**Mobile drawer cart robot for the home**

**Who needs it, and why**
People who can't easily fetch and carry call the cart. It drives to them with their supplies, sorted and within reach.

**What it carries**
- Ten drawers, each holding 1.5 kg and taking an A4 sheet flat under a 50 mm stack
- 7.5 kg of loose goods on top

**How it moves**
- 1 m/s on hard indoor floors; fully loaded up and down 1:12 ramps
- Stops within 0.7 m from full speed on the level
- Stops short of a stair edge, in rooms it has mapped or not
- Runs 3 hours at 40 W average on a 25.2 V supply, to suit our 29.4 V, 2 A charger

**Safety and handling**
- Fully loaded, it doesn't tip when standing on a 1:12 slope in any direction, even with every drawer 250 mm open
- Emergency stop to IEC 60947-5-5, 800 to 1,200 mm above the floor, that withstands a 150 N blow
- A handle for pulling it; a pull that just begins to tip the cart leaves no lasting bend
- Two people carry it empty over steps, tilted as need be: 22 kg at most

**Size, drawers shut**
- At most 650 mm long, 520 mm wide (narrow doorways) and 1,250 mm high

**Volume and cost**
- 15 a year
- Parts and labour: €3,000 a cart
- Special tooling: €5,000 in all

**Maker**
- A small fabrication workshop that builds carts by hand in pilot lots
- One fitter assembles each cart
- The edge-finishing tumbler takes only short pieces

## Design

**A tall load on a small footprint**

The payload is 10 × 1.5 + 7.5 = 22.5 kg. I first put the empty cart at 17.2 kg, but a tally by groups gives 19.5 kg, so I calculate with 42 kg, or 412 N. I estimate the empty centre of mass at 309 mm up. Loaded, it rises to (19.5 × 309 + 15 × 646 + 7.5 × 1,130) / 42 = 576 mm. Tipping, not strength, therefore governs the layout, and everything heavy goes low.

**Two driven wheels, two castors**

Driven wheels in the middle with castors at both ends would turn on the spot. But with castors 500 mm apart, the foot of a 1:12 ramp leaves the middle wheels about 10 mm in the air unless they are sprung. I put the driven wheels at one end and two swivel castors 396 mm behind them, and steer by the difference in wheel speed.

The axle lies 92 mm ahead of the rack's middle, and the battery sits toward the castors. Loaded, the centre of mass is 102 mm behind the axle, so the castors lift at 9.81 × 102 / 576 = 1.7 m/s². Braking is limited to 1 m/s², which stops the cart in 1² / (2 × 1) = 0.5 m.

A loaded start up the ramp takes 34 N for the slope, 21 N for 0.5 m/s² and some 8 N of rolling drag. On an 85 mm tyre radius that is 63 × 0.085 / 2 = 2.7 N m a wheel. Bought 6.5 inch hub motor wheels give 4 N m rated and 10 peak, with bearings and tyre included. Geared motors would need their own axles, bearings and housings, which the cost aim doesn't allow.

**An open rack round ten drawers**

Two closed sides of 1 mm steel, 850 × 390, would weigh 5.2 kg. Four legs and a handle of 15.875 × 0.9 steel tube weigh 1.3 kg. One tube, bent twice, forms two legs and the handle; two capped posts form the other side. Folded channels of 0.61 mm steel are welded across each pair of legs, and each drawer hangs in them by its rim.

The cost aim settles the drawers. An injection mould would use up the tooling money, and printing 150 large tubs a year takes too many machine hours. One forming cavity makes them all from 2.5 mm polypropylene sheet. The walls lean 7 degrees for release, and a raised floor leaves room to sag. Turned steel knobs screw on from inside.

The top plate is perforated 0.61 mm steel, curled at both ends to snap over the upper crossbars.

**Rack joints that clamp only steel**

A backward pull at the handle, with the castors against a sill, tips the loaded cart at 412 × 0.28 / 1.117 = 103 N. Nothing braces the rack in that direction, so the corners carry it, the upper ones most, as the handle stands 71 mm above them: 103 × (0.808 / 2 + 0.071) / 4 = 12.2 N m each on an even split.

Each crossbar screw is an M5 at 5 N m, about 5 kN. Through a printed spacer of 75 mm² that would be 66 MPa, more than PETG's yield of about 50. So a sleeve of S355, 9.525 across, is welded through the leg and stands on the crossbar's steel insert. It sees 105 MPa from the screw and 12.2 N m / 75.4 mm³ = 162 MPa from bending, about 267 in all at the pressed edge, against 355; the other edge opens slightly and closes again. The printed spacer only fills the gap.

The legs stand in printed sockets, but on aluminium spacers 10 mm long that pass through the 9 mm deck. The leg bolts also clamp only metal.

**Deck, rails and axle carrier**

The deck is routed birch plywood. Under it run two Z-shaped rails of 3.04 mm aluminium, 58 high, which join legs, axle carrier and castor blocks. The handle pull adds 154 N to a leg's own 70 N. That force acts 26 mm outside the rail's web: 5.8 N m on a 50 mm width of flange is 76 MPa, against a yield near 195.

The axle carrier could be folded sheet, but it would need thick pads welded in and then the same milling. A sand casting in A356 has the pads in it and needs only one pattern. Both axle slots are milled in one set-up, so the wheels are aligned without adjustment. Four M6 bolts at 4 N m draw each axle's flat into its slot with about 13 kN. Over half the flat's width that holds 13,300 × 0.0047 = 62 N m, against 10 peak.

The castor blocks are printed: 30 a year in a shape with a rebate, a hollow and a heel suits printing better than milling. Cleats, batten and sensor blocks are sawn beech, glued into shallow housings in the deck.

**Stop buttons at hand height**

Under the deck's edge the button would be easy to fit but out of reach. It stands instead behind the top plate's far edge, its head 1,085 mm up. A 1.52 mm steel bracket, welded to the handle frame's leg, carries it. A 150 N blow bends the web with 11.3 N m / 536 mm³ = 21 MPa, against 235, and twists the bracket with about 45 MPa of shear, against some 135. This costs 9 mm of width.

Tall goods can hide that button from the drawer side. So a second one, wired in series with it, stands on the same bracket behind the handle frame's near leg, 84 mm in from the drawers' fronts. Its head is 1,005 mm up, clear of the drawers and of a hand on the handle.

**Finding the way and the stairs**

A bought laser scanner stands on the deck under the lowest drawer; legs and leads leave it more than 300 degrees of view. Two infrared sensors at the front look 45 degrees down and 22 degrees outward. They meet the floor in the tyres' tracks, 235 mm ahead of the axle line. Two more look straight down behind the castors.

**One tray for all the electronics**

A folded aluminium tray hangs between the rails with the battery, two circuit boards and a bought computer. On the deck the same parts would sit higher and need a cover. The motor leads leave through the axle ends and enter the tray high in its front wall. Each stop button's leads run down its leg and through the deck. No cable crosses a moving joint.

**Assembly and service**

The rails go on the casting, then the castor blocks and the deck with its sockets and sensors. The welded and plated rack sides are joined, topped and bolted down from below. Handle label, stop buttons, wheels, tray and drawers follow. Whether one fitter can do all this alone is to be tried on the first cart. The tumbler takes only short pieces, so the cut edges of rails, tray and top plate are brushed instead. For service the tray comes down to the floor with its plugs in.

**Check against the brief**

- Size: met, 574 × 457 × 1,125 mm against 650 × 520 × 1,250; the anti-tip rollers may take the length to the full 650 mm.
- Mass: open. The estimate is 17.2 to 19.5 kg without the parts still to be drawn, for which 2.3 kg is left beside 0.2 kg for a carrying strap; to be weighed. Tilted over about 14 degrees toward their fronts, the drawers slide out, so a 25 mm webbing strap with a cam buckle must come with the cart; it isn't in the model yet. For carrying it is pulled tight round the rack: over the top plate, down all ten fronts between the knobs and the posts, and back under the lower crossbars. At 100 N it bows by 27 × 808 / (8 × 100) = 27 mm even under the empty drawers' whole weight of 27 N, which keeps them in their rails.
- Drawers: A4 met, with 242 × 350 mm at the floor for a sheet of 210 × 297, and 65 mm of depth for the 50 mm stack. The 1.5 kg and 7.5 kg loads are to be tested.
- Speed: 1 m/s is 112.3 rpm, just within the drive's limit of 112.5; a tyre that gives by 0.2 mm under load already falls short, so that limit must be raised. Ramp: met on torque; downhill the cart keeps to 0.4 m/s. Both to be tested.
- Stopping: 0.5 m plus reaction, against 0.7; to be tested. It isn't shown for a power failure: the motors then brake the loaded cart at 0.8 m/s² at first and ever less, so it needs more than 0.5 / 0.8 = 0.63 m. The spring-applied brakes named below must keep that within 0.7 m.
- Running time: met on calculation, 166 Wh / 40 W = 4.15 hours against 3. Seven cells in series suit the charger.
- Tipping: met on calculation. The slope is 4.8 degrees; the loaded cart tips forward at 10. With all full drawers open the load moves 106 mm out, which leaves about 7 degrees sideways.
- Stair edge: in unmapped rooms the cart keeps to 0.25 m/s and needs 31 mm plus reaction; to be tested. No sensor covers the castors' sideways swing in a turn, so there the target is missed; two more drop sensors must watch the floor beside them, and their place and two more inputs on the driver board are to be worked out. At full speed it is missed by the sensors alone, as 0.5 m exceeds their 235 mm; there the map must keep the cart away, and a depth camera high on a front post must see drops 0.5 m plus reaction ahead. Its model and aim are to be chosen and tried.
- Emergency stop: height met, with the heads at 1,085 and 1,005 mm, between 800 and 1,200; the bought button's conformity to the standard is to be confirmed. The blow is met on calculation for the bracket; the button itself is to be tested.
- Handle pull: met on calculation. The leg beside the sleeves is estimated at up to 172 MPa against 235; to be tested.
- Cost: not costed, so neither €3,000 a cart nor €5,000 of tooling is shown; parts, labour and tools must be priced before release. Bought wheels, formed drawers, printed blocks and only three special tools (cavity, pattern, cluster punch) serve it.

These weak spots need mending. A kerb that stops both wheels at over 0.6 m/s can topple the loaded cart. A push of 19 N at the handle lifts the empty cart's castors, so it is no walking aid. Anti-tip rollers ahead of the drive wheels must catch the cart at a kerb, in the 76 mm of length still free; their reach and ramp clearance are to be worked out and tested. At most 176 mm ahead of the axle, they raise the push that topples the empty cart to less than 19 + 191 × 0.176 / 1.117 = 49 N, so a label round the back of the handle forbids leaning on it. There is no parking brake, so the cart is parked on the level; spring-applied brakes on both drive wheels, freed by hand for pulling, must hold at least (22 + 22.5) × 9.81 / 12 × 0.085 = 3.1 N m together. The bought hub motors have no seat for them, so that is to be worked out. If they close at speed, the motors must brake less to keep the castors down, as 36 N from the brakes and 42 N from the motors would pass the 42 × 1.7 = 71 N that lifts them. The drawers have no out-stop; each needs one at 250 mm. An open drawer droops, and its rear rises by the 4.5 mm of play in the rails, so a catch that holds it there and still lets it be taken out is to be worked out and tried. Nothing looks above the scanner, so table tops must be mapped by hand, even once the depth camera covers those ahead.

Still to be drawn, as the design below lacks them:
- Release waits for the added sensors, rollers, brakes, drawer out-stops and carrying strap.
- Their mass, power and cost have to be added up.

design.py (build123d, millimetres) builds the pieces and their assembly, and ends with product, the parts list, where each made piece names the folder of its shop programs. Its other words: bodies: what moves as one, the first standing still; joins: how the copies of a body hold; joints: a tree, each at 0 in the pose drawn; holds_by: the pair that keeps a setting, or hand, or load; stops: copies that meet at the end of a range; rolls: how it runs on the floor; cables: drawn only; order: each copy with the way it comes from, and how far; show: about six seconds of the product at work; comes_out: pulls right out; along: threaded on before the wire is fixed; in_place: wound, tied or threaded where it sits; carries: the load of its use; yearly: how many are made in a year; spec: the ratings, loads, sizes and flows of such a product; drives: what moves each axis; tools: tool points with their payload. Part 1 of 3:

FILE: design.py
"""A ten-drawer rack on a plywood deck, driven by two hub motors and trailing on two castors."""

import math

from build123d import *


UP = (Align.CENTER, Align.CENTER, Align.MIN)
DOWN = (Align.CENTER, Align.CENTER, Align.MAX)
SIDES = (-1, 1)
CLEAR = {3: 3.4, 4: 4.5, 5: 5.5, 6: 6.6}  # ISO 273 clearance holes
CLINCH = {4: (5.4, 7.9, 2), 5: (6.4, 8.7, 2)}  # self-clinching nuts: hole, body, height
STANDOFF_D, STANDOFF_H = 4.2, 8
CORNER_R = 3  # free corners of sheet pieces
EDGE_BREAK, PLATE_BREAK = 0.25, 0.2  # cut edges that a hand meets are brushed off

# ---- Deck
DECK_TOP, DECK_T, DECK_W, DECK_R = 197, 9, 412, 2
DECK_REAR, DECK_FRONT = -382, 190
DECK_UNDER = DECK_TOP - DECK_T
PILOT_D = 3.2
CLEAT, CLEAT_Z = (40, 25, 32), 171  # blocks let into the underside take the screws
HOUSING_W, HOUSING_DEPTH, HOUSING_R = 25.4, 2, 4
LEAD_HOLE, SCANNER_LEAD_AT = 10, (-45, 0)
BATTEN, BATTEN_X = (16, 346, 44), -350  # it stiffens the rear end; its ends stand out of the deck rails
BATTEN_PLAY, BATTEN_LEAD_Y, BATTEN_LEAD_Z = 0.4, 120, 174

# ---- Sensors
SCANNER_AT, SCANNER_EARS, SENSOR_EARS = (0, 0), 47, 37  # the scanner stands on the deck under the lowest drawer
SENSOR_PILOT, SENSOR_PILOT_DEPTH = 2.2, 10
PERCH, PERCH_BEVEL = (55, 25, 25), 15  # bevelled blocks aim the front drop sensors 45 degrees down
PERCH_INSET, PERCH_Y, PERCH_SPLAY = 27, 125.5, 22  # and outward, into the tyres' tracks
REAR_SENSOR_X, REAR_SENSOR_Y, REAR_PILOT_DEPTH = -370, 178, 8  # the rear pair looks straight down behind the castors

# ---- Rack
LEG_D, TUBE_WALL = 15.875, 0.9  # 5/8 inch tube
LEG_X, LEG_Y = 155, 186
LEG_SPACER, LEG_SPACER_HOLE = (12, 6.4, 10), 12.2  # outside, bore, length: the leg bolts clamp metal only
LEG_FOOT = DECK_UNDER + LEG_SPACER[2]
HANDLE_Z, HANDLE_R, POST_TOP = 1117, 50, 1057
LABEL_L, LABEL_T, LABEL_ARC = 160, 0.2, (160, 110)  # the warning round the handle's back: middle and arc in degrees
BAR_D, BAR_L, BAR_Z = 12.7, 288, (238, 1046)
LEG_INSERT_L, BAR_INSERT_L, INSERT_PLAY = 14, 12, 0.3
BAR_GAP = LEG_X - LEG_D / 2 - BAR_L / 2
SLEEVE_D, SLEEVE_HOLE, SLEEVE_PROUD = 9.525, 9.6, 0.3  # welded through the legs and standing on the crossbars' inserts: the rack screws clamp steel only
SPACER_D, SPACER_H = 14, 5.2
SPACER_BORE, SPACER_PLAY, SPACER_RELIEF, SPACER_LAND = 10, 0.3, 11.7, 1.5  # it rides on the sleeve with end play, clear of the sleeve's seam
SPACER_T = BAR_GAP - SPACER_PLAY
SOCKET_D, SOCKET_FLANGE, SOCKET_H, SOCKET_BASE, SOCKET_NECK, SOCKET_BORE = 61, 3, 29, 38, 20.5, 16.3
SOCKET_FLAT = DECK_W / 2 - LEG_Y
SOCKET_SCREW_R, SOCKET_PILOT, SOCKET_PILOT_DEPTH = 12.4, 2.4, 8
SOCKET_SINK = 6.2
THIN, THIN_R = 0.61, 0.8  # 24 gauge steel and its bend radius
RAIL_L, RAIL_W, RAIL_GAP = 378, 11, 11.5
RAIL_TOP_W = 7  # the upper leg is narrower, so that it clears the punch
PLATE_PLAY, PLATE_WRAP, PLATE_LIP, PLATE_LIP_L = 0.6, 115, 10, 344
PLATE_W = BAR_L - PLATE_PLAY  # its curls reach the spacers
PERF_D, PERF_PITCH, PERF_COUNT = 3.5, (7, 7), (35, 46)

# ---- The stop button's seat, behind the top plate's far edge and beside the handle
STOP_X, STOP_Y, STOP_Z, STOP_HOLE = -80, 213, 1046, 22.3  # the head points up and stands above the top plate; IEC 60947-5-1
BRACKET_T, BRACKET_R, BRACKET_H, BRACKET_TAB = 1.52, 1.6, 46, (4, 36)  # a tab reaches round the leg, past its axis
SHELF_ROOM = (30, 17.5)  # from the button's axis to the shelf's end and edge
NEAR_STOP_DROP, NEAR_LEAD_AT = 80, (-98, -115)  # a second button, for the drawer side, sits lower, clear of the rack screw and of a hand on the handle
HOOD_T, HOOD_H, HOOD_R, HOOD_PLAY, HOOD_HOLE = 2, 52, 4, 0.5, 22.6
STOP_LEAD_D, STOP_LEAD_AT, STOP_LOOP_Z = 2.5, (-98, 115), 161  # its leads run down the back of the leg and through the deck
TIE_W, TIE_T, TIE_HEAD, TIE_DROP = 3.6, 1.2, (6.4, 4.6, 6.2), 40  # a tie under every second drawer rail

# ---- Drawers
DRAWERS, DRAWER_TOP, DRAWER_PITCH = 10, 1030, 77.5
COLOURS = ("Green", "Red", "Red", "Purple", "Blue", "Blue", "Purple", "Orange", "Orange", "Green")
DRAWER_W, DRAWER_L, DRAWER_H, DRAWER_WALL = 289, 387, 72, 1.5
TUB_W, TUB_L, TUB_R, TUB_LEAN = 261, 369, 9, 7
TUB_FOOT_R, RIM_BLEND, RIM_DRAFT = 6, 2.5, 3  # radii and draft for the hot sheet
RIM_H, RIM_R = 7, 5
EAR_W, EAR_L, EAR_H = 14, 6, 3.5
DRAWER_Y = DRAWER_L / 2 - EAR_L - RAIL_L / 2  # shut, the ears lie on the rails' ends
FLOOR_RISE, FLOOR_MOUTH, FLOOR_R, FLOOR_BLEND = 5, (216, 324), 12, 4  # the floor stands inside a foot ring, with 10.5 to sag into
DRAWER_TRAVEL = 250  # no latch: friction holds a drawer to 2.5 m/s2 or a side slope of 14 degrees, and the cart corners at 0.5 m/s2
KNOB_D, KNOB_NECK, KNOB_OUT, KNOB_DROP = 15.5, 9, 14, 37.5
KNOB_THREAD, KNOB_DRILL = 8.5, 12

# ---- Chassis
THICK, THICK_R = 3.04, 4  # 5052 sheet and its bend radius
FRAME_Y, FRAME_Z = 160, 130  # outer face and underside of the deck rails
FRAME_REAR, FRAME_FRONT = -374, 185
FRAME_OUT, FRAME_IN, FRAME_BOLT_Y = 200, 116, 138  # flange edges and the row of screws
CLEAT_X = (-300, -110, 80)
RAIL_CLIP_X, RAIL_CLIP_Z = -205, 142  # a clip in each deck rail for the drop sensors' leads
AXLE_X, AXLE_Z = 92, 85
AXLE_D, AXLE_FLAT = 16, 6.5  # the hub motor's axle

# ---- Drive chassis: a hollow casting, parted at its middle
CHASSIS, CHASSIS_X, CHASSIS_Z = (184, 316, 40), 100, 108
CHASSIS_R, CHASSIS_EDGE = 15, 7
VENT_HOLE, VENT_HOLE_AT = 5, (177, 105)  # in each side, ahead of the tyre
CHASSIS_WALL, CHASSIS_WINDOW, WINDOW_R = 4, (136, 236), 15  # the core stands on a print through the top
CAST_DRAFT, CAST_R, CAST_STOCK = 2, 3, 2
FLOOR_Z = CHASSIS_Z - CHASSIS[2] / 2
BOSS_D, BOSS_Z, BOSS_PITCH = 18, 119, 60  # three bosses carry each deck rail
PAD_W, PAD_IN, PAD_Z, PAD_TOP, PAD_ROOT, PAD_BLEND = 48, 111, 84, 100, 102, 2.5  # a pad for each axle
PAD_R, SHOULDER_TOP = 4, 113  # each pad stands out of the side, as a seat for the axle's shoulder
RIB_T, RIB_R, RIB_PITCH, RIB_TOP = 4, 1.5, 30, 98  # two ribs run from pad to pad
SLOT_IN, SLOT_R, CRADLE_D, LEAD_IN = 107, 6.5, 16.1, 0.5  # both slots are milled in line, and aim the axles
CLAMP_Y, CLAMP_W, CLAMP_BOLTS = 136, 38.1, (27, 22)
CAP_L, CAP_H, CAP_GAP = 42, 15.875, 1
CLIP_X, CLIP_Y, CLIP_BOSS = 48, 84, (12, 9)  # clips for the motors' leads
CLIP_REACH = 11.5  # from the cable to the clip's screw

# ---- Castors
CASTOR_X, CASTOR_Y, CASTOR_POSE = -304, 165, 35
CASTOR_D, CASTOR_W, CASTOR_H, CASTOR_TRAIL = 50, 18, 84, 15
CASTOR_PLATE, CASTOR_T, CASTOR_HOLES, CASTOR_RACE, CASTOR_RACE_H, CASTOR_HUB, CASTOR_AXLE = 54, 2, 42, 48, 14, 23, 6
CASTOR_NECK, CASTOR_CHEEK, CASTOR_SWEEP, CASTOR_TIP_R = 36, 52, 7, 8
BLOCK_W, BLOCK_H, BLOCK_R, BLOCK_VENT, BLOCK_VENT_Z = 55, 66, 1.5, 3, 13
BLOCK_LEDGE, BLOCK_PLAY = FRAME_Z - CASTOR_H, 0.3  # the deck rail lies in a rebate
BLOCK_HEEL, BLOCK_HEEL_H, BLOCK_CORE, BLOCK_CORE_H = 15, 10, 34, 20
BLOCK_SCREWS, BLOCK_SCREW_Y = (36, 14), 137

# ---- Hub motor, a bought 6.5 inch hoverboard wheel: z runs inboard from its face
HUB_Y, HUB_POSE = 224, -4
FACE_R, FACE_FOOT_R, RIM_Z, LIP_R = 51, 58, 9, 66.5
PETALS, PETAL_DEPTH, PETAL_IN, PETAL_OUT, PETAL_NECK, PETAL_TIP, PETAL_R = 5, 3, 12, 47.5, 9, 31, 3.5
STAR_TIP, STAR_ROOT, STAR_GROOVE = 21, 6.5, 2.6
TYRE_R, TYRE_W, TYRE_Z, TYRE_SHOULDER, TYRE_CROWN = 85, 48, 32, 9, 1.5
TREADS, TREAD_W, TREAD_DEPTH, TREAD_LAND = 48, 2.2, 1.5, 3
BARREL_R, LIP_Z, SHELL_END = 64, 12, 52
COVER_OUT, COVER_BOSS_R, COVER_BOSS_END = 58.5, 21.5, 60.5
COVER_SCREWS, COVER_SCREW_R, COVER_SCREW_HEAD = 6, 60, 8
STATOR_R, STATOR_Z, STATOR_L, AIR_GAP = 50, 15, 28, 0.5
JOURNAL_D, JOURNAL_Z, JOURNAL_PLAY = 17, 7, 0.05
AXLE_STEP, AXLE_END, AXLE_BORE, AXLE_BORE_DEPTH = HUB_Y - FRAME_Y, 110, 8, 6  # the leads leave through the axle's end

TRAY_T, TRAY_R, TRAY_Z, TRAY_Y = 1.52, 1.6, 94, 110
TRAY_REAR, TRAY_FRONT, TRAY_TOP = BATTEN_X + BATTEN[0] / 2, -12, 184
TRAY_FLANGE_Y, TRAY_FLANGE_REAR, TRAY_SCREW_X, PANEL_SCREW_Y = 150, -268, (-250, -140, -30), 90
TRAY_FLOOR = TRAY_Z + TRAY_T
PANEL_Z, SWITCH_Y, CHARGE_Y = 126, 88, -88
SWITCH_CUT, CHARGE_HOLE, GROMMET_HOLE = (28.5, 22), 12.2, 20  # rocker, GX12
GROMMET_Y, GROMMET_Z = 38, 166  # high in the front wall, so that the motors' leads slacken as the tray comes down
VENT, VENT_X, VENT_PITCH, VENT_COUNT = (4, 40), -88, (12, 70), (6, 2)  # slots under the driver board
BATTERY, BATTERY_X = (70, 133, 60), -301  # 7S3P pack of 18650 cells
PAD, PAD_SQUEEZED = (56, 100, 4), 2.8
STRAP_PLAY, STRAP_FOOT, STRAP_W, STRAP_TAB, STRAP_SCREWS = 0.5, 16, 28, (80, 16), (16, 154)
BOARD_T, BOARD_R, BOARD_HOLE = 1.6, 3, 3.2
BOARD_Z = TRAY_Z + STANDOFF_H
DRIVER, DRIVER_AT, DRIVER_HOLES = (160, 90), (-88, 0), (75, 80, 3, 2)  # size, middle, hole grid
POWER, POWER_AT, POWER_HOLES = (170, 70), (-170, 17), (80, 60, 3, 2)
COMPUTER, COMPUTER_AT, COMPUTER_HOLES, COMPUTER_SHIFT = (85, 56), (-235, -70), (58, 49, 2, 2), 10  # Raspberry Pi hole pattern
DRIVER_PLUGS = {"supply": (73, -8), "phases": ((-38, -33), (36, -33)), "halls": ((-58, 39), (34, 39)), "serial": (-38, 39), "control": (54, 40),
                "drops": ((-70, 27), (-70, 20), (-50, 27), (-50, 20))}
POWER_PLUGS = {"battery": (-62, 24), "switch": (-12, 26), "drives": (42, 27), "stop": (-34, -29), "control": (-15, -29), "charge": (-78, 12), "computer": (-66, -29),
               "brake": (66, 30)}


def folded(points, t, r):
    """The section of a bent sheet, about its middle line."""
    with BuildSketch() as section:
        with BuildLine():
            FilletPolyline(*points, radius=r + t / 2)
        trace(line_width=t)
    return section.sketch


def free_corners(part, t):
    """The short edges through a sheet of thickness t at its free outside corners."""
    def outside(edge):
        sides = [face for face in part.faces() if any(edge.is_same(e) for e in face.edges())]
        out = sides[0].normal_at(edge.center()) - sides[1].normal_at(edge.center())
        return out.length > 1 and not any(part.is_inside(edge.center() + out * 0.2 * s) for s in SIDES)
    return [edge for edge in part.edges().filter_by(GeomType.LINE) if abs(edge.length - t) < 1e-3 and outside(edge)]


def cut_edges(part, t):
    """The square edges round both sides of a sheet of thickness t; round holes stay sharp, for what is pressed into them."""
    sides = {}
    for face in part.faces():
        for edge in face.edges():
            sides.setdefault(edge, []).append(face.normal_at(edge @ 0.5))
    return [edge for edge, normals in sides.items() if not edge.is_closed and abs(edge.length - t) > 1e-3 and abs(normals[0].dot(normals[-1])) < 0.1]


def polar(r, angle):
    return r * math.cos(math.radians(angle)), r * math.sin(math.radians(angle))


def sector(r_in, r_out, middle, arc):
    """A part of a ring."""
    with BuildSketch() as ring:
        Circle(r_out)
        Circle(r_in, mode=Mode.SUBTRACT)
        Polygon((0, 0), *[polar(2 * r_out, middle + k * arc / 2) for k in (-1, 0, 1)], align=None, mode=Mode.INTERSECT)
    return ring.sketch


def grid(x_pitch, y_pitch, x_count, y_count, at=(0, 0)):
    return [(at[0] + (i - (x_count - 1) / 2) * x_pitch, at[1] + (j - (y_count - 1) / 2) * y_pitch) for i in range(x_count) for j in range(y_count)]


def on_board(at, spot):
    """Where a spot of a board lies in the tray: the boards' long sides run across the cart."""
    return at[0] - spot[1], at[1] + spot[0]


# ================================================================ Rack

def make_handle_frame():
    top = HANDLE_Z - LEG_FOOT
    with BuildPart() as frame:
        with BuildLine(Plane.YZ) as path:
            FilletPolyline((-LEG_Y, 0), (-LEG_Y, top), (LEG_Y, top), (LEG_Y, 0), radius=HANDLE_R)
        with BuildSketch():
            with Locations((0, -LEG_Y)):
                Circle(LEG_D / 2)
                Circle(LEG_D / 2 - TUBE_WALL, mode=Mode.SUBTRACT)
        sweep(path=path.wire())
        with BuildSketch(Plane.YZ):
            with Locations(*[(s * LEG_Y, z - LEG_FOOT) for s in SIDES for z in BAR_Z]):
                Circle(SLEEVE_HOLE / 2)
        extrude(amount=LEG_D, both=True, mode=Mode.SUBTRACT)
    return frame.part


def make_handle_label():
    """The handle runs along the y axis."""
    with BuildPart() as label:
        extrude(Plane.XZ * sector(LEG_D / 2, LEG_D / 2 + LABEL_T, *LABEL_ARC), amount=LABEL_L / 2, both=True)
    return label.part


def make_post():
    with BuildPart() as post:
        with BuildSketch():
            Circle(LEG_D / 2)
            Circle(LEG_D / 2 - TUBE_WALL, mode=Mode.SUBTRACT)
        extrude(amount=POST_TOP - LEG_FOOT)
        with BuildSketch(Plane.YZ):
            with Locations(*[(0, z - LEG_FOOT) for z in BAR_Z]):
                Circle(SLEEVE_HOLE / 2)
        extrude(amount=LEG_D, both=True, mode=Mode.SUBTRACT)
    return post.part


SLEEVE_L = BAR_GAP + LEG_D + SLEEVE_PROUD


def make_leg_sleeve():
    with BuildPart() as sleeve:
        Cylinder(SLEEVE_D / 2, SLEEVE_L, align=UP)
        Hole(CLEAR[5] / 2)
    return sleeve.part


def make_crossbar():
    with BuildPart() as bar:
        with BuildSketch(Plane.YZ):
            Circle(BAR_D / 2)
            Circle(BAR_D / 2 - TUBE_WALL, mode=Mode.SUBTRACT)
        extrude(amount=BAR_L / 2, both=True)
    return bar.part


def tube_insert(tube, length, thread):
    with BuildPart() as insert:
        Cylinder((tube - INSERT_PLAY) / 2 - TUBE_WALL, length, align=UP)
        chamfer(insert.edges().group_by(Axis.Z)[-1], 0.5)
        Hole(thread / 2)
    return insert.part


def make_leg_insert():
    return tube_insert(LEG_D, LEG_INSERT_L, 6)


def make_crossbar_insert():
    return tube_insert(BAR_D, BAR_INSERT_L, 5)


def make_saddle_spacer():
    with BuildPart() as spacer:
        Cylinder(SPACER_D / 2, SPACER_H, align=UP)
        Hole(SPACER_BORE / 2)
        with Locations((0, 0, SPACER_T + LEG_D / 2)):
            Cylinder(LEG_D / 2, 2 * SPACER_D, rotation=(0, 90, 0), mode=Mode.SUBTRACT)
        with Locations((0, 0, SPACER_LAND)):
            Cylinder(SPACER_RELIEF / 2, SPACER_H, align=UP, mode=Mode.SUBTRACT)
    return spacer.part


BRACKET_MID, BRACKET_BACK, BRACKET_START = (LEG_D + BRACKET_T) / 2, LEG_D / 2 + BRACKET_T, BRACKET_R - LEG_D / 2
SHELF_HOLE_AT = (STOP_X + LEG_X, STOP_Y - LEG_Y)
SHELF_END, SHELF_EDGE = [at + room for at, room in zip(SHELF_HOLE_AT, SHELF_ROOM)]
SHELF_LINE = [(BRACKET_MID, -BRACKET_H), (BRACKET_MID, -BRACKET_T / 2), (SHELF_EDGE, -BRACKET_T / 2)]
BRACKET_TAB_LINE = [(-BRACKET_MID, -BRACKET_TAB[0]), (-BRACKET_MID, BRACKET_MID), (SHELF_END, BRACKET_MID)]


def make_stop_bracket():
    """Its shelf's top lies on z = 0; the leg stands on the z axis, in the corner of web and tab."""
    with BuildPart() as bracket:
        extrude(Plane.YZ.offset(BRACKET_START) * folded(SHELF_LINE, BRACKET_T, BRACKET_R), amount=SHELF_END - BRACKET_START, dir=(1, 0, 0))
        extrude(Plane.XY.offset(-BRACKET_H) * folded(BRACKET_TAB_LINE, BRACKET_T, BRACKET_R), amount=BRACKET_TAB[1], dir=(0, 0, 1))
        fillet(free_corners(bracket.part, BRACKET_T), CORNER_R)
        with Locations(SHELF_HOLE_AT):
            Hole(STOP_HOLE / 2, BRACKET_T)
    return bracket.part


def make_stop_hood():
    """It lies on the bracket's shelf, under the button's collar, and covers the contacts; it is open below and toward the web."""
    length, width = SHELF_END - BRACKET_START + 2 * HOOD_PLAY, SHELF_EDGE - BRACKET_BACK
    with BuildPart() as hood:
        for wall, mode in ((HOOD_T, Mode.ADD), (0, Mode.SUBTRACT)):
            with BuildSketch(Plane.XY.offset(wall)) as plan:
                with Locations(((BRACKET_START + SHELF_END) / 2, BRACKET_BACK + HOOD_PLAY)):
                    Rectangle(length + 2 * wall, width + wall, align=(Align.CENTER, Align.MIN))
                fillet(plan.vertices().group_by(Axis.Y)[-1], HOOD_R - HOOD_T + wall)
            extrude(amount=-HOOD_H, mode=mode)
        chamfer(hood.edges().group_by(Axis.Z)[-1], LEAD_IN)
        with Locations((*SHELF_HOLE_AT, HOOD_T)):
            CounterSinkHole(HOOD_HOLE / 2, HOOD_HOLE / 2 + LEAD_IN, HOOD_T, counter_sink_angle=90)
    return hood.part


RAIL_LINE = [(RAIL_W, -THIN / 2), (THIN / 2, -THIN / 2), (THIN / 2, RAIL_GAP + THIN / 2), (RAIL_TOP_W, RAIL_GAP + THIN / 2)]


def make_drawer_rail():
    """A channel, its back on x = 0; the drawer slides on z = 0."""
    with BuildPart() as rail:
        extrude(Plane.XZ * folded(RAIL_LINE, THIN, THIN_R), amount=RAIL_L / 2, both=True)
        fillet(free_corners(rail.part, THIN), CORNER_R)
    return rail.part


LIP_LINE = [(0, THIN / 2), (PLATE_W / 2 + THIN_R + THIN / 2, THIN / 2), (PLATE_W / 2 + THIN_R + THIN / 2, THIN - PLATE_LIP)]


def perforations():
    """Staggered rows."""
    (dx, dy), (nx, ny) = PERF_PITCH, PERF_COUNT
    return [((i - (nx - 1) / 2 + (j % 2) / 2 - 0.25) * dx, (j - (ny - 1) / 2) * dy) for j in range(ny) for i in range(nx)]


def make_top_plate():
    with BuildPart() as hole:  # punched from above, so that its upper edge is drawn in
        with BuildSketch(Plane.XZ):
            Polygon((0, -THIN), (PERF_D / 2, -THIN), (PERF_D / 2, THIN - PLATE_BREAK), (PERF_D / 2 + 2 * PLATE_BREAK, THIN + PLATE_BREAK), (0, THIN + PLATE_BREAK), align=None)
        revolve(axis=Axis.Z)
    with BuildPart() as plate:
        with BuildSketch(Plane.YZ):  # both ends curl round the crossbars
            with Locations((0, THIN / 2)):
                Rectangle(2 * LEG_Y, THIN)
            for s in SIDES:
                with Locations((s * LEG_Y, -BAR_D / 2)):
                    add(sector(BAR_D / 2, BAR_D / 2 + THIN, 90 - s * PLATE_WRAP / 2, PLATE_WRAP))
        extrude(amount=PLATE_W / 2, both=True)
        chamfer(plate.edges().filter_by(Axis.X).group_by(Axis.Z)[0], PLATE_BREAK)
        for s in SIDES:  # stiffening lips
            extrude(Plane.XZ * folded([(s * x, z) for x, z in LIP_LINE], THIN, THIN_R), amount=PLATE_LIP_L / 2, both=True)
        with Locations(*perforations()):
            add(hole.part, mode=Mode.SUBTRACT)
    return plate.part


def drawer_tub(inset=0):
    """The tub as a full solid, or with inset the room in it."""
    with BuildPart() as tub:
        for z in (0 if inset else -DRAWER_WALL / 2, inset - DRAWER_H):
            grow = (z + RIM_H) * math.tan(math.radians(TUB_LEAN)) - inset
            with BuildSketch(Plane.XY.offset(z)):
                RectangleRounded(TUB_W + 2 * grow, TUB_L + 2 * grow, TUB_R - inset)
        loft(ruled=True)
        fillet(tub.edges().group_by(Axis.Z)[0], TUB_FOOT_R - inset)
        wider = inset * math.tan(math.radians(45 / 2))
        with BuildSketch(Plane.XY.offset(inset - DRAWER_H)):  # the raised floor
            RectangleRounded(FLOOR_MOUTH[0] + 2 * wider, FLOOR_MOUTH[1] + 2 * wider, FLOOR_R + wider)
        extrude(amount=FLOOR_RISE, taper=45, mode=Mode.SUBTRACT)
        fillet(tub.faces().filter_by(Plane.XY).sort_by(Axis.Z)[1].edges(), FLOOR_BLEND + inset)
        fillet(tub.faces().filter_by(Plane.XY).sort_by(Axis.Z)[0].inner_wires()[0].edges(), FLOOR_BLEND - inset)
    return tub.part


def drawer_rim(inset=0, depth=RIM_H + EAR_H):
    """The rim as a full slab with its skirt untrimmed, or with inset the hollow under it."""
    grow = (depth - RIM_H) * math.tan(math.radians(RIM_DRAFT)) - inset
    with BuildPart() as rim:
        with BuildSketch(Plane.XY.offset(-depth)):
            RectangleRounded(DRAWER_W + 2 * grow, DRAWER_L + 2 * grow, RIM_R + grow)
        extrude(amount=depth - inset, taper=RIM_DRAFT)
        fillet(rim.edges().group_by(Axis.Z)[-1], RIM_BLEND + DRAWER_WALL - inset)
    return rim.part


def skirt_scrap():
    """What is trimmed off the skirt: all below its edge but the front ears."""
    with BuildPart() as scrap:
        with Locations((0, 0, -RIM_H)):
            Box(2 * DRAWER_W, 2 * DRAWER_L, 2 * EAR_H, align=DOWN)
        with Locations(*[(s * DRAWER_W / 2, -DRAWER_L / 2, 0) for s in SIDES]):
            Box(2 * EAR_W, 2 * EAR_L, DRAWER_H, mode=Mode.SUBTRACT)
    return scrap.part


KNOB_SEAT = Plane((0, (KNOB_DROP - RIM_H) * math.tan(math.radians(TUB_LEAN)) - TUB_L / 2, -KNOB_DROP), (1, 0, 0), (0, *polar(-1, TUB_LEAN)))


def make_drawer():
    """One formed skin; its wall is drawn at the mean thickness."""
    with BuildPart() as drawer:
        add(drawer_rim())
        add([drawer_rim(DRAWER_WALL), skirt_scrap()], mode=Mode.SUBTRACT)
        add(drawer_tub())
        add(drawer_tub(DRAWER_WALL), mode=Mode.SUBTRACT)
        for z, r in ((-DRAWER_WALL, RIM_BLEND), (0, RIM_BLEND + DRAWER_WALL)):  # the wall turns into the rim
            fillet(drawer.faces().filter_by(Plane.XY).filter_by_position(Axis.Z, z - 0.1, z + 0.1)[0].inner_wires()[0].edges(), r)
        with Locations(KNOB_SEAT):
            Hole(CLEAR[4] / 2, 2 * DRAWER_WALL)
    return drawer.part


def drilled(d, depth, bottom=0):
    """Half the section of a drilled hole from z = bottom up to its 118 degree point."""
    return (0, bottom), (d / 2, bottom), (d / 2, bottom + depth), (0, bottom + depth + 0.3 * d)


def make_knob():
    with BuildPart() as knob:
        with Locations((0, 0, KNOB_OUT)):
            Sphere(KNOB_D / 2)
        Cylinder(KNOB_NECK / 2, KNOB_OUT, align=UP)
        Cylinder(2, KNOB_THREAD, align=UP, mode=Mode.SUBTRACT)
        with BuildSketch(Plane.XZ):
            Polygon(*drilled(3.3, KNOB_DRILL), align=None)
        revolve(axis=Axis.Z, mode=Mode.SUBTRACT)
    return knob.part


SOCKET_SCREWS = [polar(SOCKET_SCREW_R, 90 + 120 * k) for k in range(3)]


def make_leg_socket():
    with BuildPart() as socket:
        with BuildSketch():
            Circle(SOCKET_D / 2)
            with Locations((0, -SOCKET_FLAT)):
                Rectangle(SOCKET_D, SOCKET_D, align=(Align.CENTER, Align.MAX), mode=Mode.SUBTRACT)
        extrude(amount=SOCKET_FLANGE)
        with Locations((0, 0, SOCKET_FLANGE)):
            Cone(SOCKET_BASE / 2, SOCKET_NECK / 2, SOCKET_H - SOCKET_FLANGE, align=UP)
        with Locations((0, 0, SOCKET_H)):
            CounterSinkHole(SOCKET_BORE / 2, SOCKET_BORE / 2 + 0.6, counter_sink_angle=90)
        with Locations(*SOCKET_SCREWS):
            Cylinder(SOCKET_PILOT / 2, SOCKET_PILOT_DEPTH, align=UP, mode=Mode.SUBTRACT)
    return socket.part


# ================================================================ Deck and chassis

LEGS = [(i * LEG_X, j * LEG_Y) for i in SIDES for j in SIDES]
DECK_SOCKET_SCREWS = [(x + u, y - math.copysign(1, y) * v) for x, y in LEGS for u, v in SOCKET_SCREWS]
CLEAT_TOP = DECK_UNDER + HOUSING_DEPTH
RAIL_CLEATS = [Pos(x, s * (FRAME_Y - THICK)) * Rot(0, 0, 90 + 90 * s) for s in SIDES for x in CLEAT_X]
PERCH_AT = [Pos(DECK_FRONT - PERCH_INSET, s * PERCH_Y) * Rot(0, 0, s * PERCH_SPLAY - 90) for s in SIDES]
HOUSINGS = [*[(place * Pos(0, CLEAT[1] / 2), CLEAT[0] + 2 * HOUSING_R, HOUSING_W) for place in RAIL_CLEATS], *[(place, PERCH[0] + 2 * HOUSING_R, HOUSING_W) for place in PERCH_AT],
            (Pos(BATTEN_X, 0), BATTEN[0] + BATTEN_PLAY, BATTEN[1] + 2 * HOUSING_R)]  # middle, length, width
SENSOR_SCREWS, SCANNER_SCREW_AT = grid(0, SENSOR_EARS, 1, 2), grid(0, SCANNER_EARS, 1, 2, SCANNER_AT)
REAR_SENSOR_SCREW_AT = [spot for s in SIDES for spot in grid(0, SENSOR_EARS, 1, 2, (REAR_SENSOR_X, s * REAR_SENSOR_Y))]
DECK_HOLES = {SENSOR_PILOT: SCANNER_SCREW_AT, LEAD_HOLE: [SCANNER_LEAD_AT, STOP_LEAD_AT, NEAR_LEAD_AT], LEG_SPACER_HOLE: LEGS}
BATTEN_HOLES = [(s * y, z - CLEAT_TOP, d) for y, z, d in ((PANEL_SCREW_Y, CLEAT_Z, CLEAR[5]), (BATTEN_LEAD_Y, BATTEN_LEAD_Z, LEAD_HOLE)) for s in SIDES]
PERCH_SECTION = [(-PERCH[1] / 2, 0), (-PERCH[1] / 2, -PERCH[2]), (PERCH[1] / 2 - PERCH_BEVEL, -PERCH[2]), (PERCH[1] / 2, PERCH_BEVEL - PERCH[2]), (PERCH[1] / 2, 0)]
PERCH_SEAT = Plane((0, (PERCH[1] - PERCH_BEVEL) / 2, PERCH_BEVEL / 2 - PERCH[2]), (0, 1, 1), (0, 1, -1))


def make_sensor_block():
    """Its top lies on z = 0; the drop sensor on its bevel looks down toward +y."""
    with BuildPart() as block:
        with BuildSketch(Plane.YZ):
            Polygon(*PERCH_SECTION, align=None)
        extrude(amount=PERCH[0] / 2, both=True)
        with Locations(*[PERCH_SEAT * Pos(*spot) for spot in SENSOR_SCREWS]):
            Hole(SENSOR_PILOT / 2, SENSOR_PILOT_DEPTH)
    return block.part


def make_deck_cleat():
    """Its top lies on z = 0; the sheet is screwed to its face on y = 0."""
    with BuildPart() as cleat:
        Box(*CLEAT, align=(Align.CENTER, Align.MIN, Align.MAX))
        with Locations(Plane.XZ * Pos(0, CLEAT_Z - CLEAT_TOP)):
            Hole(PILOT_D / 2)
    return cleat.part


def make_rear_batten():
    """Its top lies on z = 0. The tray's screws and the rear sensors' leads pass through it."""
    with BuildPart() as batten:
        Box(*BATTEN, align=DOWN)
        extrude(Plane.YZ * holes(BATTEN_HOLES), amount=BATTEN[0], both=True, mode=Mode.SUBTRACT)
    return batten.part


def make_deck():
    """Its underside lies on z = 0."""
    with BuildPart() as deck:
        with BuildSketch():
            with Locations(((DECK_REAR + DECK_FRONT) / 2, 0)):
                RectangleRounded(DECK_FRONT - DECK_REAR, DECK_W, DECK_R)
            for d, spots in DECK_HOLES.items():
                with Locations(*spots):
                    Circle(d / 2, mode=Mode.SUBTRACT)
        extrude(amount=DECK_T)
        with Locations(*[Location((x, y, 0), (180, 0, 0)) for x, y in DECK_SOCKET_SCREWS]):
            CounterSinkHole(PILOT_D / 2, SOCKET_SINK / 2, counter_sink_angle=90)
        with BuildSketch():
            for place, length, width in HOUSINGS:
                with Locations(place):
                    RectangleRounded(length, width, HOUSING_R)
        extrude(amount=HOUSING_DEPTH, mode=Mode.SUBTRACT)
        with Locations(*REAR_SENSOR_SCREW_AT):
            Cylinder(SENSOR_PILOT / 2, REAR_PILOT_DEPTH, align=UP, mode=Mode.SUBTRACT)
    return deck.part


FRAME_LINE = [(FRAME_IN, FRAME_Z + THICK / 2), (FRAME_Y - THICK / 2, FRAME_Z + THICK / 2), (FRAME_Y - THICK / 2, DECK_UNDER - THICK / 2), (FRAME_OUT, DECK_UNDER - THICK / 2)]
BLOCK_SCREW_AT = grid(*BLOCK_SCREWS, 2, 2, (CASTOR_X, BLOCK_SCREW_Y))
CHASSIS_SCREW_X = [CHASSIS_X + k * BOSS_PITCH for k in (-1, 0, 1)]
FRAME_LOW_HOLES = [*[(x, FRAME_BOLT_Y, CLEAR[5]) for x in CHASSIS_SCREW_X], *[(x, FRAME_BOLT_Y, CLINCH[5][0]) for x in TRAY_SCREW_X], *[(x, y, CLEAR[5]) for x, y in BLOCK_SCREW_AT]]
FRAME_TOP_HOLES = [(s * LEG_X, LEG_Y, CLEAR[6]) for s in SIDES]
FRAME_WEB_HOLES = [*[(x, CLEAT_Z, CLEAR[5]) for x in CLEAT_X], (RAIL_CLIP_X, RAIL_CLIP_Z + CLIP_REACH, CLINCH[4][0])]
FRAME_STEP = (TRAY_REAR + BATTEN_PLAY, CLEAT_TOP - BATTEN[2] - BATTEN_PLAY)  # the rear end is cut down for the batten


def holes(spots):
    """A sketch of round holes, each (x, y, diameter)."""
    with BuildSketch() as sketch:
        for x, y, d in spots:
            with Locations((x, y)):
                Circle(d / 2)
    return sketch.sketch


def deck_rail():
    """A Z section: the upper flange lies outward under the deck, the lower one inward on chassis and castor block."""
    with BuildPart() as rail:
        extrude(Plane.YZ.offset(FRAME_REAR) * folded(FRAME_LINE, THICK, THICK_R), amount=FRAME_FRONT - FRAME_REAR, dir=(1, 0, 0))
        with Locations((FRAME_STEP[0], 0, FRAME_STEP[1])):
            Box(DECK_W, DECK_W, DECK_TOP, align=(Align.MAX, Align.MIN, Align.MIN), mode=Mode.SUBTRACT)
        fillet(free_corners(rail.part, THICK), CORNER_R)
        chamfer(cut_edges(rail.part, THICK), EDGE_BREAK)
        extrude(Plane.XY.offset(FRAME_Z) * holes(FRAME_LOW_HOLES), amount=THICK, mode=Mode.SUBTRACT)
        extrude(Plane.XY.offset(DECK_UNDER) * holes(FRAME_TOP_HOLES), amount=-THICK, mode=Mode.SUBTRACT)
        extrude(Plane.XZ.offset(-FRAME_Y) * holes(FRAME_WEB_HOLES), amount=THICK, mode=Mode.SUBTRACT)
    return rail.part


def make_far_deck_rail():
    with BuildPart() as rail:
        add(deck_rail())
    return rail.part


def make_near_deck_rail():
    with BuildPart() as rail:
        add(mirror(deck_rail(), about=Plane.XZ, mode=Mode.PRIVATE))
    return rail.part


CHASSIS_SCREWS = [(x, s * FRAME_BOLT_Y) for s in SIDES for x in CHASSIS_SCREW_X]
CLAMP_BOLT_AT = [spot for s in SIDES for spot in grid(*CLAMP_BOLTS, 2, 2, (AXLE_X, s * CLAMP_Y))]
CLIP_SCREW_AT = [(CLIP_X, s * (CLIP_Y - CLIP_REACH)) for s in SIDES]
CHASSIS_TOP, SLOT_TOP = CHASSIS_Z + CHASSIS[2] / 2, AXLE_Z + AXLE_FLAT


def chassis_body(inset=0):
    """The rounded body as a full solid, or with inset the room in it."""
    length, width, height = [size - 2 * inset for size in CHASSIS]
    lean = height / 2 * math.tan(math.radians(CAST_DRAFT))
    with BuildPart() as body:
        with BuildSketch(Plane.XZ) as side:
            Polygon((-length / 2, 0), (length / 2, 0), (length / 2 - lean, height / 2), (lean - length / 2, height / 2), align=None)
            fillet(side.vertices().group_by(Axis.Y)[-1], CHASSIS_R - inset)
        extrude(amount=width, both=True)
        with BuildSketch(Plane.YZ):
            Polygon((-width / 2, 0), (width / 2, 0), (width / 2 - lean, height / 2), (lean - width / 2, height / 2), align=None)
        extrude(amount=length, both=True, mode=Mode.INTERSECT)
        fillet(body.edges().filter_by(Axis.X).group_by(Axis.Z)[-1], CHASSIS_EDGE - inset)
        mirror(about=Plane.XY)
    return Pos(CHASSIS_X, 0, CHASSIS_Z) * body.part


def blend_roots(part, z, r):
    """Rounds the roots of what stands on the level face at z."""
    level = part.faces().filter_by(Plane.XY).filter_by_position(Axis.Z, z - 0.1, z + 0.1).sort_by(SortBy.AREA)[-1]
    fillet([edge for wire in level.inner_wires() for edge in wire.edges()], r)


def chassis_skin():
    """The outside as cast, with stock on the bosses and the axle pads."""
    body, length = chassis_body(), FRAME_Y + CAST_STOCK + 1 - PAD_IN
    with BuildPart() as pads:
        with BuildSketch(Plane.XY.offset(CHASSIS_Z)) as plan:
            with Locations(*[(AXLE_X, s * (PAD_IN + length / 2)) for s in SIDES]):
                RectangleRounded(PAD_W, length, PAD_R)
        extrude(amount=PAD_Z - CAST_STOCK - CHASSIS_Z, taper=CAST_DRAFT)
        extrude(plan.sketch, amount=SHOULDER_TOP - CHASSIS_Z, taper=CAST_DRAFT)
        fillet(pads.edges().group_by(Axis.Z)[-1], CAST_R)
    with BuildPart() as skin:
        add(body)
        add(pads.part)
        fillet(skin.edges(Select.NEW), CAST_R)
        with BuildSketch(Plane.XY.offset(CHASSIS_TOP)):
            with Locations(*CHASSIS_SCREWS):
                Circle(BOSS_D / 2)
        extrude(amount=FRAME_Z + CAST_STOCK - CHASSIS_TOP, taper=CAST_DRAFT)
        blend_roots(skin, CHASSIS_TOP, FRAME_Z - CHASSIS_TOP - LEAD_IN)
    return skin.part


def chassis_window(height):
    """The opening in the top, drawn up by height."""
    with BuildPart() as window:
        with BuildSketch(Plane.XY.offset(CHASSIS_TOP - CHASSIS_WALL - 1)):
            with Locations((CHASSIS_X, 0)):
                RectangleRounded(*CHASSIS_WINDOW, WINDOW_R)
        extrude(amount=CHASSIS_WALL + 1 + height, taper=CAST_DRAFT)
    return window.part


def chassis_room():
    """The hollow, less the pads, ribs and bosses that stand in it."""
    body, floor, roof = chassis_body(CHASSIS_WALL), FLOOR_Z + CHASSIS_WALL, CHASSIS_TOP - CHASSIS_WALL
    with BuildPart() as pads:
        with BuildSketch(Plane.XY.offset(floor)):
            with Locations(*[(AXLE_X, s * FRAME_Y) for s in SIDES]):
                RectangleRounded(PAD_W, 2 * (FRAME_Y - PAD_ROOT), 2 * CAST_R)
        extrude(amount=PAD_TOP - floor, taper=CAST_DRAFT)
        fillet(pads.edges().group_by(Axis.Z)[-1], CAST_R)
    with BuildPart() as round_pads:
        add(body)
        add(pads.part, mode=Mode.SUBTRACT)
        fillet(round_pads.edges(Select.NEW), PAD_BLEND)
    with BuildPart() as room:
        add(body)
        with BuildSketch(Plane.XY.offset(roof)):
            with Locations(*CHASSIS_SCREWS):
                Circle(BOSS_D / 2 - 1)
        extrude(amount=BOSS_Z - roof, taper=CAST_DRAFT, mode=Mode.SUBTRACT)
        blend_roots(room, roof, CAST_R)
        with BuildSketch(Plane.XY.offset(floor)):
            with Locations(*CLIP_SCREW_AT):
                Circle(CLIP_BOSS[0] / 2)
        extrude(amount=CLIP_BOSS[1] - CHASSIS_WALL, taper=CAST_DRAFT, mode=Mode.SUBTRACT)
        with BuildSketch(Plane.XY.offset(floor)):
            with Locations(*grid(RIB_PITCH, 0, 2, 1, (AXLE_X, 0))):
                SlotOverall(2 * PAD_IN, RIB_T, rotation=90)
        extrude(amount=RIB_TOP - floor, taper=CAST_DRAFT, mode=Mode.SUBTRACT)
        fillet(room.edges().filter_by_position(Axis.Z, RIB_TOP - 0.1, RIB_TOP + 0.1), RIB_R)
        blend_roots(room, floor, CAST_R)
        add(round_pads.part, mode=Mode.INTERSECT)
    return room.part


def make_drive_chassis():
    """The rails lie on its bosses; each axle's flat lies in a slot of a pad, and its shoulder on the pad's face."""
    with BuildPart() as chassis:
        add(chassis_skin())
        add([chassis_room(), chassis_window(CAST_STOCK)], mode=Mode.SUBTRACT)
        with Locations((CHASSIS_X, 0, PAD_Z)):  # the machined faces
            Box(2 * CHASSIS[0], 2 * FRAME_Y, FRAME_Z - PAD_Z, align=UP, mode=Mode.INTERSECT)
        with BuildSketch(Plane.XY.offset(PAD_Z)):
            with Locations(*[(AXLE_X, s * FRAME_Y) for s in SIDES]):
                RectangleRounded(CRADLE_D, 2 * (FRAME_Y - SLOT_IN), SLOT_R)
        extrude(amount=SLOT_TOP - PAD_Z, mode=Mode.SUBTRACT)
        chamfer(chassis.edges().group_by(Axis.Z)[0], LEAD_IN)
        roof = chassis.faces().filter_by(Plane.XY).filter_by_position(Axis.Z, CHASSIS_TOP - 0.1, CHASSIS_TOP + 0.1)[0]
        chamfer(roof.inner_wires().sort_by(SortBy.LENGTH)[-1].edges(), LEAD_IN)
        for spots, d, start, end in ((CHASSIS_SCREWS, 5, BOSS_Z, FRAME_Z), (CLAMP_BOLT_AT, 6, PAD_Z, PAD_TOP), (CLIP_SCREW_AT, 4, FLOOR_Z, FLOOR_Z + CLIP_BOSS[1])):  # tapped through
            extrude(Plane.XY.offset(start) * holes([(*spot, d) for spot in spots]), amount=end - start, mode=Mode.SUBTRACT)
        extrude(Plane.XZ * holes([(*VENT_HOLE_AT, VENT_HOLE)]), amount=FRAME_Y, both=True, mode=Mode.SUBTRACT)
    return chassis.part


CAP_TOP = PAD_Z - CAP_GAP
CAP_AXIS = AXLE_Z - CAP_TOP + (CRADLE_D - AXLE_D) / 2  # the groove's axis over the cap's top


def make_axle_cap():
    with BuildPart() as cap:
        Box(CAP_L, CLAMP_W, CAP_H, align=DOWN)
        with BuildSketch(Plane.XZ):
            with Locations((0, CAP_AXIS)):
                Circle(CRADLE_D / 2)
        extrude(amount=CLAMP_W, both=True, mode=Mode.SUBTRACT)
        with GridLocations(*CLAMP_BOLTS, 2, 2):
            Hole(CLEAR[6] / 2)
    return cap.part


def make_castor_block():
    """The castor's plate lies on z = 0; +y points outward. A heel reaches in under the deck rail."""
    inner, heel = -BLOCK_W / 2, -BLOCK_W / 2 - BLOCK_HEEL
    with BuildPart() as block:
        with BuildSketch():
            RectangleRounded(BLOCK_W, BLOCK_W, BLOCK_R)
        extrude(amount=BLOCK_H)
        chamfer(block.edges().group_by(Axis.Z)[-1], 0.6)
        with BuildSketch(Plane.YZ):
            Polygon((inner, BLOCK_LEDGE), (heel, BLOCK_LEDGE), (heel, BLOCK_LEDGE - BLOCK_HEEL_H), (inner, BLOCK_LEDGE - BLOCK_HEEL_H - BLOCK_HEEL), align=None)
        extrude(amount=BLOCK_W / 2 - BLOCK_R, both=True)
        with Locations((0, FRAME_Y + BLOCK_PLAY - CASTOR_Y, BLOCK_LEDGE)):
            Box(BLOCK_W, BLOCK_W, BLOCK_H, align=(Align.CENTER, Align.MAX, Align.MIN), mode=Mode.SUBTRACT)
        with BuildSketch(Plane.XZ):  # a hollow with a pointed roof
            Polygon((0, 0), (BLOCK_CORE / 2, 0), (BLOCK_CORE / 2, BLOCK_CORE_H), (0, BLOCK_CORE_H + BLOCK_CORE / 2), align=None)
        revolve(axis=Axis.Z, mode=Mode.SUBTRACT)
        with GridLocations(CASTOR_HOLES, CASTOR_HOLES, 2, 2):  # for M5 heat-set inserts
            Cylinder(3, BLOCK_VENT_Z + BLOCK_VENT, align=UP, mode=Mode.SUBTRACT)
        with Locations(*[(x - CASTOR_X, y - CASTOR_Y, BLOCK_LEDGE) for x, y in BLOCK_SCREW_AT]):  # for M5 heat-set inserts
            Hole(3, 11)
        with BuildSketch(Plane.XZ.offset(-BLOCK_W / 2)):  # vents of the outer insert holes
            with Locations(*[(s * CASTOR_HOLES / 2, BLOCK_VENT_Z) for s in SIDES]):
                Circle(BLOCK_VENT / 2)
        extrude(amount=(BLOCK_W - CASTOR_HOLES) / 2, mode=Mode.SUBTRACT)
    return block.part


# ================================================================ Hub motor, bought with its tyre

HUB_OUTSIDE = [(0, 0), (FACE_R, 0), (FACE_FOOT_R, RIM_Z), (LIP_R - LEAD_IN, RIM_Z), (LIP_R, RIM_Z + LEAD_IN), (LIP_R, LIP_Z), (BARREL_R, LIP_Z), (BARREL_R, SHELL_END), (LIP_R, SHELL_END),
               (LIP_R, COVER_OUT - LEAD_IN), (LIP_R - LEAD_IN, COVER_OUT), (COVER_BOSS_R + 2, COVER_OUT), (COVER_BOSS_R - 1, COVER_BOSS_END), (0, COVER_BOSS_END)]


def face_pockets():
    """Five petals, joined by a groove round the star."""
    with BuildSketch() as star:
        Polygon(*[polar(STAR_ROOT if k % 2 else STAR_TIP, 180 * k / PETALS) for k in range(2 * PETALS)], align=None)
        fillet([v for v in star.vertices() if math.hypot(v.X, v.Y) < STAR_ROOT + 1], STAR_GROOVE + 0.4)
        fillet([v for v in star.vertices() if math.hypot(v.X, v.Y) > STAR_TIP - 1], 1)
    with BuildSketch() as petal:
        Polygon((PETAL_IN, -PETAL_NECK / 2), (PETAL_OUT, -PETAL_TIP / 2), (PETAL_OUT, PETAL_TIP / 2), (PETAL_IN, PETAL_NECK / 2), align=None)
        Circle(PETAL_OUT, mode=Mode.INTERSECT)
        fillet([v for v in petal.vertices() if v.X > PETAL_IN + 1 and abs(v.Y) > 1], PETAL_R)
    with BuildSketch() as pockets:
        add(star.sketch)
        offset(amount=STAR_GROOVE)
        with PolarLocations(0, PETALS):
            add(petal.sketch)
        add(star.sketch, mode=Mode.SUBTRACT)
    return pockets.sketch


def make_hub_rotor():
    with BuildPart() as rotor:
        with BuildSketch(Plane.XZ):
            Polygon(*HUB_OUTSIDE, align=None)
        revolve(axis=Axis.Z)
        extrude(face_pockets(), amount=PETAL_DEPTH, dir=(0, 0, 1), mode=Mode.SUBTRACT)
        with Locations((0, 0, STATOR_Z - AIR_GAP)):
            Cylinder(STATOR_R + AIR_GAP, STATOR_L + 2 * AIR_GAP, align=UP, mode=Mode.SUBTRACT)
        with Locations((0, 0, JOURNAL_Z - JOURNAL_PLAY)):
            Cylinder(JOURNAL_D / 2 + JOURNAL_PLAY, COVER_BOSS_END, align=UP, mode=Mode.SUBTRACT)
        with BuildSketch(Plane.XY.offset(COVER_OUT)):  # the sunk heads of the cover's screws
            with PolarLocations(COVER_SCREW_R, COVER_SCREWS):
                Circle(COVER_SCREW_HEAD / 2 + 0.5)
                Circle(COVER_SCREW_HEAD / 2, mode=Mode.SUBTRACT)
                RegularPolygon(1.25, 6, major_radius=False)
        extrude(amount=-1.5, mode=Mode.SUBTRACT)
    return rotor.part

def make_hub_stator():
    """With its axle, whose flat faces -y."""
    with BuildPart() as stator:
        for d, start, end in ((JOURNAL_D, JOURNAL_Z, AXLE_STEP), (2 * STATOR_R, STATOR_Z, STATOR_Z + STATOR_L), (AXLE_D, AXLE_STEP, AXLE_END)):
            with Locations((0, 0, start)):
                Cylinder(d / 2, end - start, align=UP)
        chamfer(stator.edges().group_by(Axis.Z)[-1], LEAD_IN)
        with Locations((0, -AXLE_FLAT, AXLE_STEP)):
            Box(AXLE_D, AXLE_D, AXLE_END, align=(Align.CENTER, Align.MAX, Align.MIN), mode=Mode.SUBTRACT)
        with Locations((0, 0, AXLE_END)):
            Hole(AXLE_BORE / 2, AXLE_BORE_DEPTH)
    return stator.part


def tyre_body(under=0):
    """The smooth tyre, or with under the surface on which its tread grooves end."""
    bead, half = SHELL_END - TYRE_Z, TYRE_W / 2
    shoulder = TYRE_R - TYRE_CROWN - TYRE_SHOULDER
    with BuildPart() as tyre:
        with BuildSketch(Plane.XZ):
            with BuildLine():
                Polyline((BARREL_R, 0), (BARREL_R, bead), (LIP_R + 0.2, bead), (LIP_R + 0.5, half - 1.5), (LIP_R + 4, half), (shoulder, half))
                if under:
                    Line((shoulder, half), (shoulder + 2, half))
                start = (shoulder + 2, half) if under else (shoulder, half)
                edge = (TYRE_R - TYRE_CROWN / 2 - under, half - TYRE_SHOULDER)
                RadiusArc(start, edge, TYRE_SHOULDER + 1 + 2 * under)
                TangentArc((TYRE_R - under, 0), edge, tangent=(0, 1))
                mirror(about=Plane.XZ)
            make_face()
        revolve(axis=Axis.Z)
    return tyre.part


def make_tyre():
    """Its middle lies on z = 0. Cross grooves run in from both shoulders, staggered."""
    with BuildPart() as groove:
        with Locations((TYRE_R - TYRE_SHOULDER / 2, 0, TREAD_LAND)):
            Box(TYRE_SHOULDER + 2, TREAD_W, TYRE_W / 2, align=UP)
        add(tyre_body(TREAD_DEPTH), mode=Mode.SUBTRACT)
    with BuildPart() as tyre:
        add(Rot(0, 0, 90 / TREADS) * tyre_body())
        add([Rot(0, 0, 180 * k / TREADS) * Rot(180 * (k % 2), 0, 0) * groove.part for k in range(2 * TREADS)], mode=Mode.SUBTRACT)
    return tyre.part


# ================================================================ Electronics tray

TRAY_MID, TRAY_BEND = TRAY_Z + TRAY_T / 2, TRAY_T + TRAY_R
TRAY_WALL_TOP = FRAME_Z - TRAY_BEND - 4  # beside the castor blocks
TRAY_LONG_LINE = [(TRAY_REAR + TRAY_T / 2, TRAY_TOP), (TRAY_REAR + TRAY_T / 2, TRAY_MID), (TRAY_FRONT - TRAY_T / 2, TRAY_MID), (TRAY_FRONT - TRAY_T / 2, TRAY_TOP)]
TRAY_HALF = [(TRAY_Y - TRAY_T / 2, TRAY_MID), (TRAY_Y - TRAY_T / 2, FRAME_Z - TRAY_T / 2), (TRAY_FLANGE_Y, FRAME_Z - TRAY_T / 2)]
TRAY_CROSS_LINE = [*[(-y, z) for y, z in TRAY_HALF[::-1]], *TRAY_HALF]
TRAY_SCREWS = [(x, s * FRAME_BOLT_Y) for s in SIDES for x in TRAY_SCREW_X]
STRAP_SCREW_AT = grid(*STRAP_SCREWS, 2, 2, (BATTERY_X, 0))
BOARD_POSTS = [*[on_board(DRIVER_AT, p) for p in grid(*DRIVER_HOLES)], *[on_board(POWER_AT, p) for p in grid(*POWER_HOLES)]]
COMPUTER_POSTS = [on_board(COMPUTER_AT, p) for p in grid(*COMPUTER_HOLES)]
VENT_AT = grid(*VENT_PITCH, *VENT_COUNT, (VENT_X, 0))
TRAY_FLOOR_HOLES = [*[(*p, STANDOFF_D) for p in BOARD_POSTS + COMPUTER_POSTS], *[(*p, CLINCH[4][0]) for p in STRAP_SCREW_AT]]
PANEL_HOLES = [(CHARGE_Y, PANEL_Z, CHARGE_HOLE), *[(s * PANEL_SCREW_Y, CLEAT_Z, CLINCH[5][0]) for s in SIDES]]
GROMMET_HOLES = [(s * GROMMET_Y, GROMMET_Z, GROMMET_HOLE) for s in SIDES]


def make_electronics_tray():
    """It hangs under the deck rails. Let down on the floor, still wired, it leaves 100 at each side for a hand; its rear wall is the control panel."""
    with BuildPart() as tray:
        extrude(Plane.XZ * folded(TRAY_LONG_LINE, TRAY_T, TRAY_R), amount=TRAY_Y - TRAY_BEND, both=True)
        extrude(Plane.YZ.offset(TRAY_REAR + TRAY_BEND) * folded(TRAY_CROSS_LINE, TRAY_T, TRAY_R), amount=TRAY_FRONT - TRAY_REAR - 2 * TRAY_BEND, dir=(1, 0, 0))
        with Locations(*[(TRAY_FLANGE_REAR, s * TRAY_FLANGE_Y, FRAME_Z) for s in SIDES]):  # room for the castor blocks
            Box(TRAY_FLANGE_REAR - TRAY_REAR, 2 * (TRAY_FLANGE_Y - TRAY_Y + TRAY_T + 0.5), 2 * (FRAME_Z - TRAY_WALL_TOP), align=(Align.MAX, Align.CENTER, Align.CENTER), mode=Mode.SUBTRACT)
        fillet(free_corners(tray.part, TRAY_T), CORNER_R)
        extrude(Plane.XY.offset(TRAY_Z) * holes(TRAY_FLOOR_HOLES), amount=TRAY_T, mode=Mode.SUBTRACT)
        extrude(Plane.XY.offset(FRAME_Z) * holes([(*p, CLEAR[5]) for p in TRAY_SCREWS]), amount=-TRAY_T, mode=Mode.SUBTRACT)
        with BuildSketch(Plane.XY.offset(TRAY_Z)):
            with Locations(*VENT_AT):
                SlotOverall(VENT[1], VENT[0], rotation=90)
        extrude(amount=TRAY_T, mode=Mode.SUBTRACT)
        chamfer(cut_edges(tray.part, TRAY_T), EDGE_BREAK)
        with BuildSketch(Plane.YZ.offset(TRAY_REAR)):
            add(holes(PANEL_HOLES))
            with Locations((SWITCH_Y, PANEL_Z)):
                Rectangle(*SWITCH_CUT, rotation=90)
        extrude(amount=TRAY_T, mode=Mode.SUBTRACT)
        extrude(Plane.YZ.offset(TRAY_FRONT) * holes(GROMMET_HOLES), amount=-TRAY_T, mode=Mode.SUBTRACT)
    return tray.part


STRAP_TOP = BATTERY[2] + PAD_SQUEEZED + TRAY_T / 2
STRAP_X, STRAP_Y = (BATTERY[0] + TRAY_T) / 2 + STRAP_PLAY, (BATTERY[1] + TRAY_T) / 2 + STRAP_PLAY
STRAP_HALF = [(STRAP_Y, STRAP_TOP), (STRAP_Y, TRAY_T / 2), (STRAP_Y + STRAP_FOOT, TRAY_T / 2)]
STRAP_LINE = [*[(-y, z) for y, z in STRAP_HALF[::-1]], *STRAP_HALF]
STRAP_TAB_LINE = [(-STRAP_X, STRAP_TOP - STRAP_TAB[1]), (-STRAP_X, STRAP_TOP), (STRAP_X, STRAP_TOP), (STRAP_X, STRAP_TOP - STRAP_TAB[1])]


def make_battery_strap():
    with BuildPart() as strap:
        extrude(Plane.YZ * folded(STRAP_LINE, TRAY_T, TRAY_R), amount=STRAP_W / 2, both=True)
        extrude(Plane.XZ * folded(STRAP_TAB_LINE, TRAY_T, TRAY_R), amount=STRAP_TAB[0] / 2, both=True)
        fillet(free_corners(strap.part, TRAY_T), CORNER_R)
        with GridLocations(*STRAP_SCREWS, 2, 2):
            Hole(CLEAR[4] / 2, 2 * TRAY_T)
    return strap.part


def make_battery_pad():
    """Drawn as cut; the strap squeezes it."""
    with BuildPart() as pad:
        with BuildSketch():
            RectangleRounded(PAD[0], PAD[1], CORNER_R)
        extrude(amount=PAD[2])
    return pad.part


def bare_board(size, hole_grid):
    with BuildPart() as board:
        with BuildSketch():
            RectangleRounded(*size, BOARD_R)
            with GridLocations(*hole_grid):
                Circle(BOARD_HOLE / 2, mode=Mode.SUBTRACT)
        extrude(amount=BOARD_T)
    return board.part


def make_driver_board():
    return bare_board(DRIVER, DRIVER_HOLES)


def make_power_board():
    return bare_board(POWER, POWER_HOLES)


# ================================================================ Bought units

def make_battery():
    with BuildPart() as pack:
        Box(*BATTERY, align=UP)
        fillet(pack.edges().filter_by(Axis.X), 8)
    return pack.part


COMPUTER_USB, COMPUTER_INLET = (((47, -1), (17, 13, 16)), ((47, -19), (17, 13, 16))), ((-21, -25), (9, 7.4, 3.2))  # middle and size of the sockets
COMPUTER_HEADER, COMPUTER_UART = ((0, COMPUTER_HOLES[1] / 2), (50.8, 5, 8.5)), 15  # the 40-pin header, and where its pins 32 to 34 stand along it


def make_computer():
    """Its origin lies amid the four holes."""
    with BuildPart() as computer:
        with BuildSketch():
            with Locations((COMPUTER_SHIFT, 0)):
                RectangleRounded(*COMPUTER, BOARD_R)
            with GridLocations(*COMPUTER_HOLES):
                Circle(1.35, mode=Mode.SUBTRACT)
        extrude(amount=BOARD_T)
        for spot, size in (COMPUTER_HEADER, ((-3, 4), (15, 15, 2.4)), ((13, 4), (10, 15, 1.2)), ((-20, 14), (11, 13, 1.8)),  # header, processor, memory, radio
                           ((45, 18), (21, 16, 13.5)), *COMPUTER_USB, COMPUTER_INLET):  # network and USB sockets
            with Locations((*spot, BOARD_T)):
                Box(*size, align=UP)
    return computer.part


SCANNER_W, SCANNER_BASE, SCANNER_H, EAR_T = 38.6, 20, 34.8, 1.5
DROP_SENSOR, SENSOR_EYES, SENSOR_EYE_D = (13, 29.5, 13.5), 20, 6
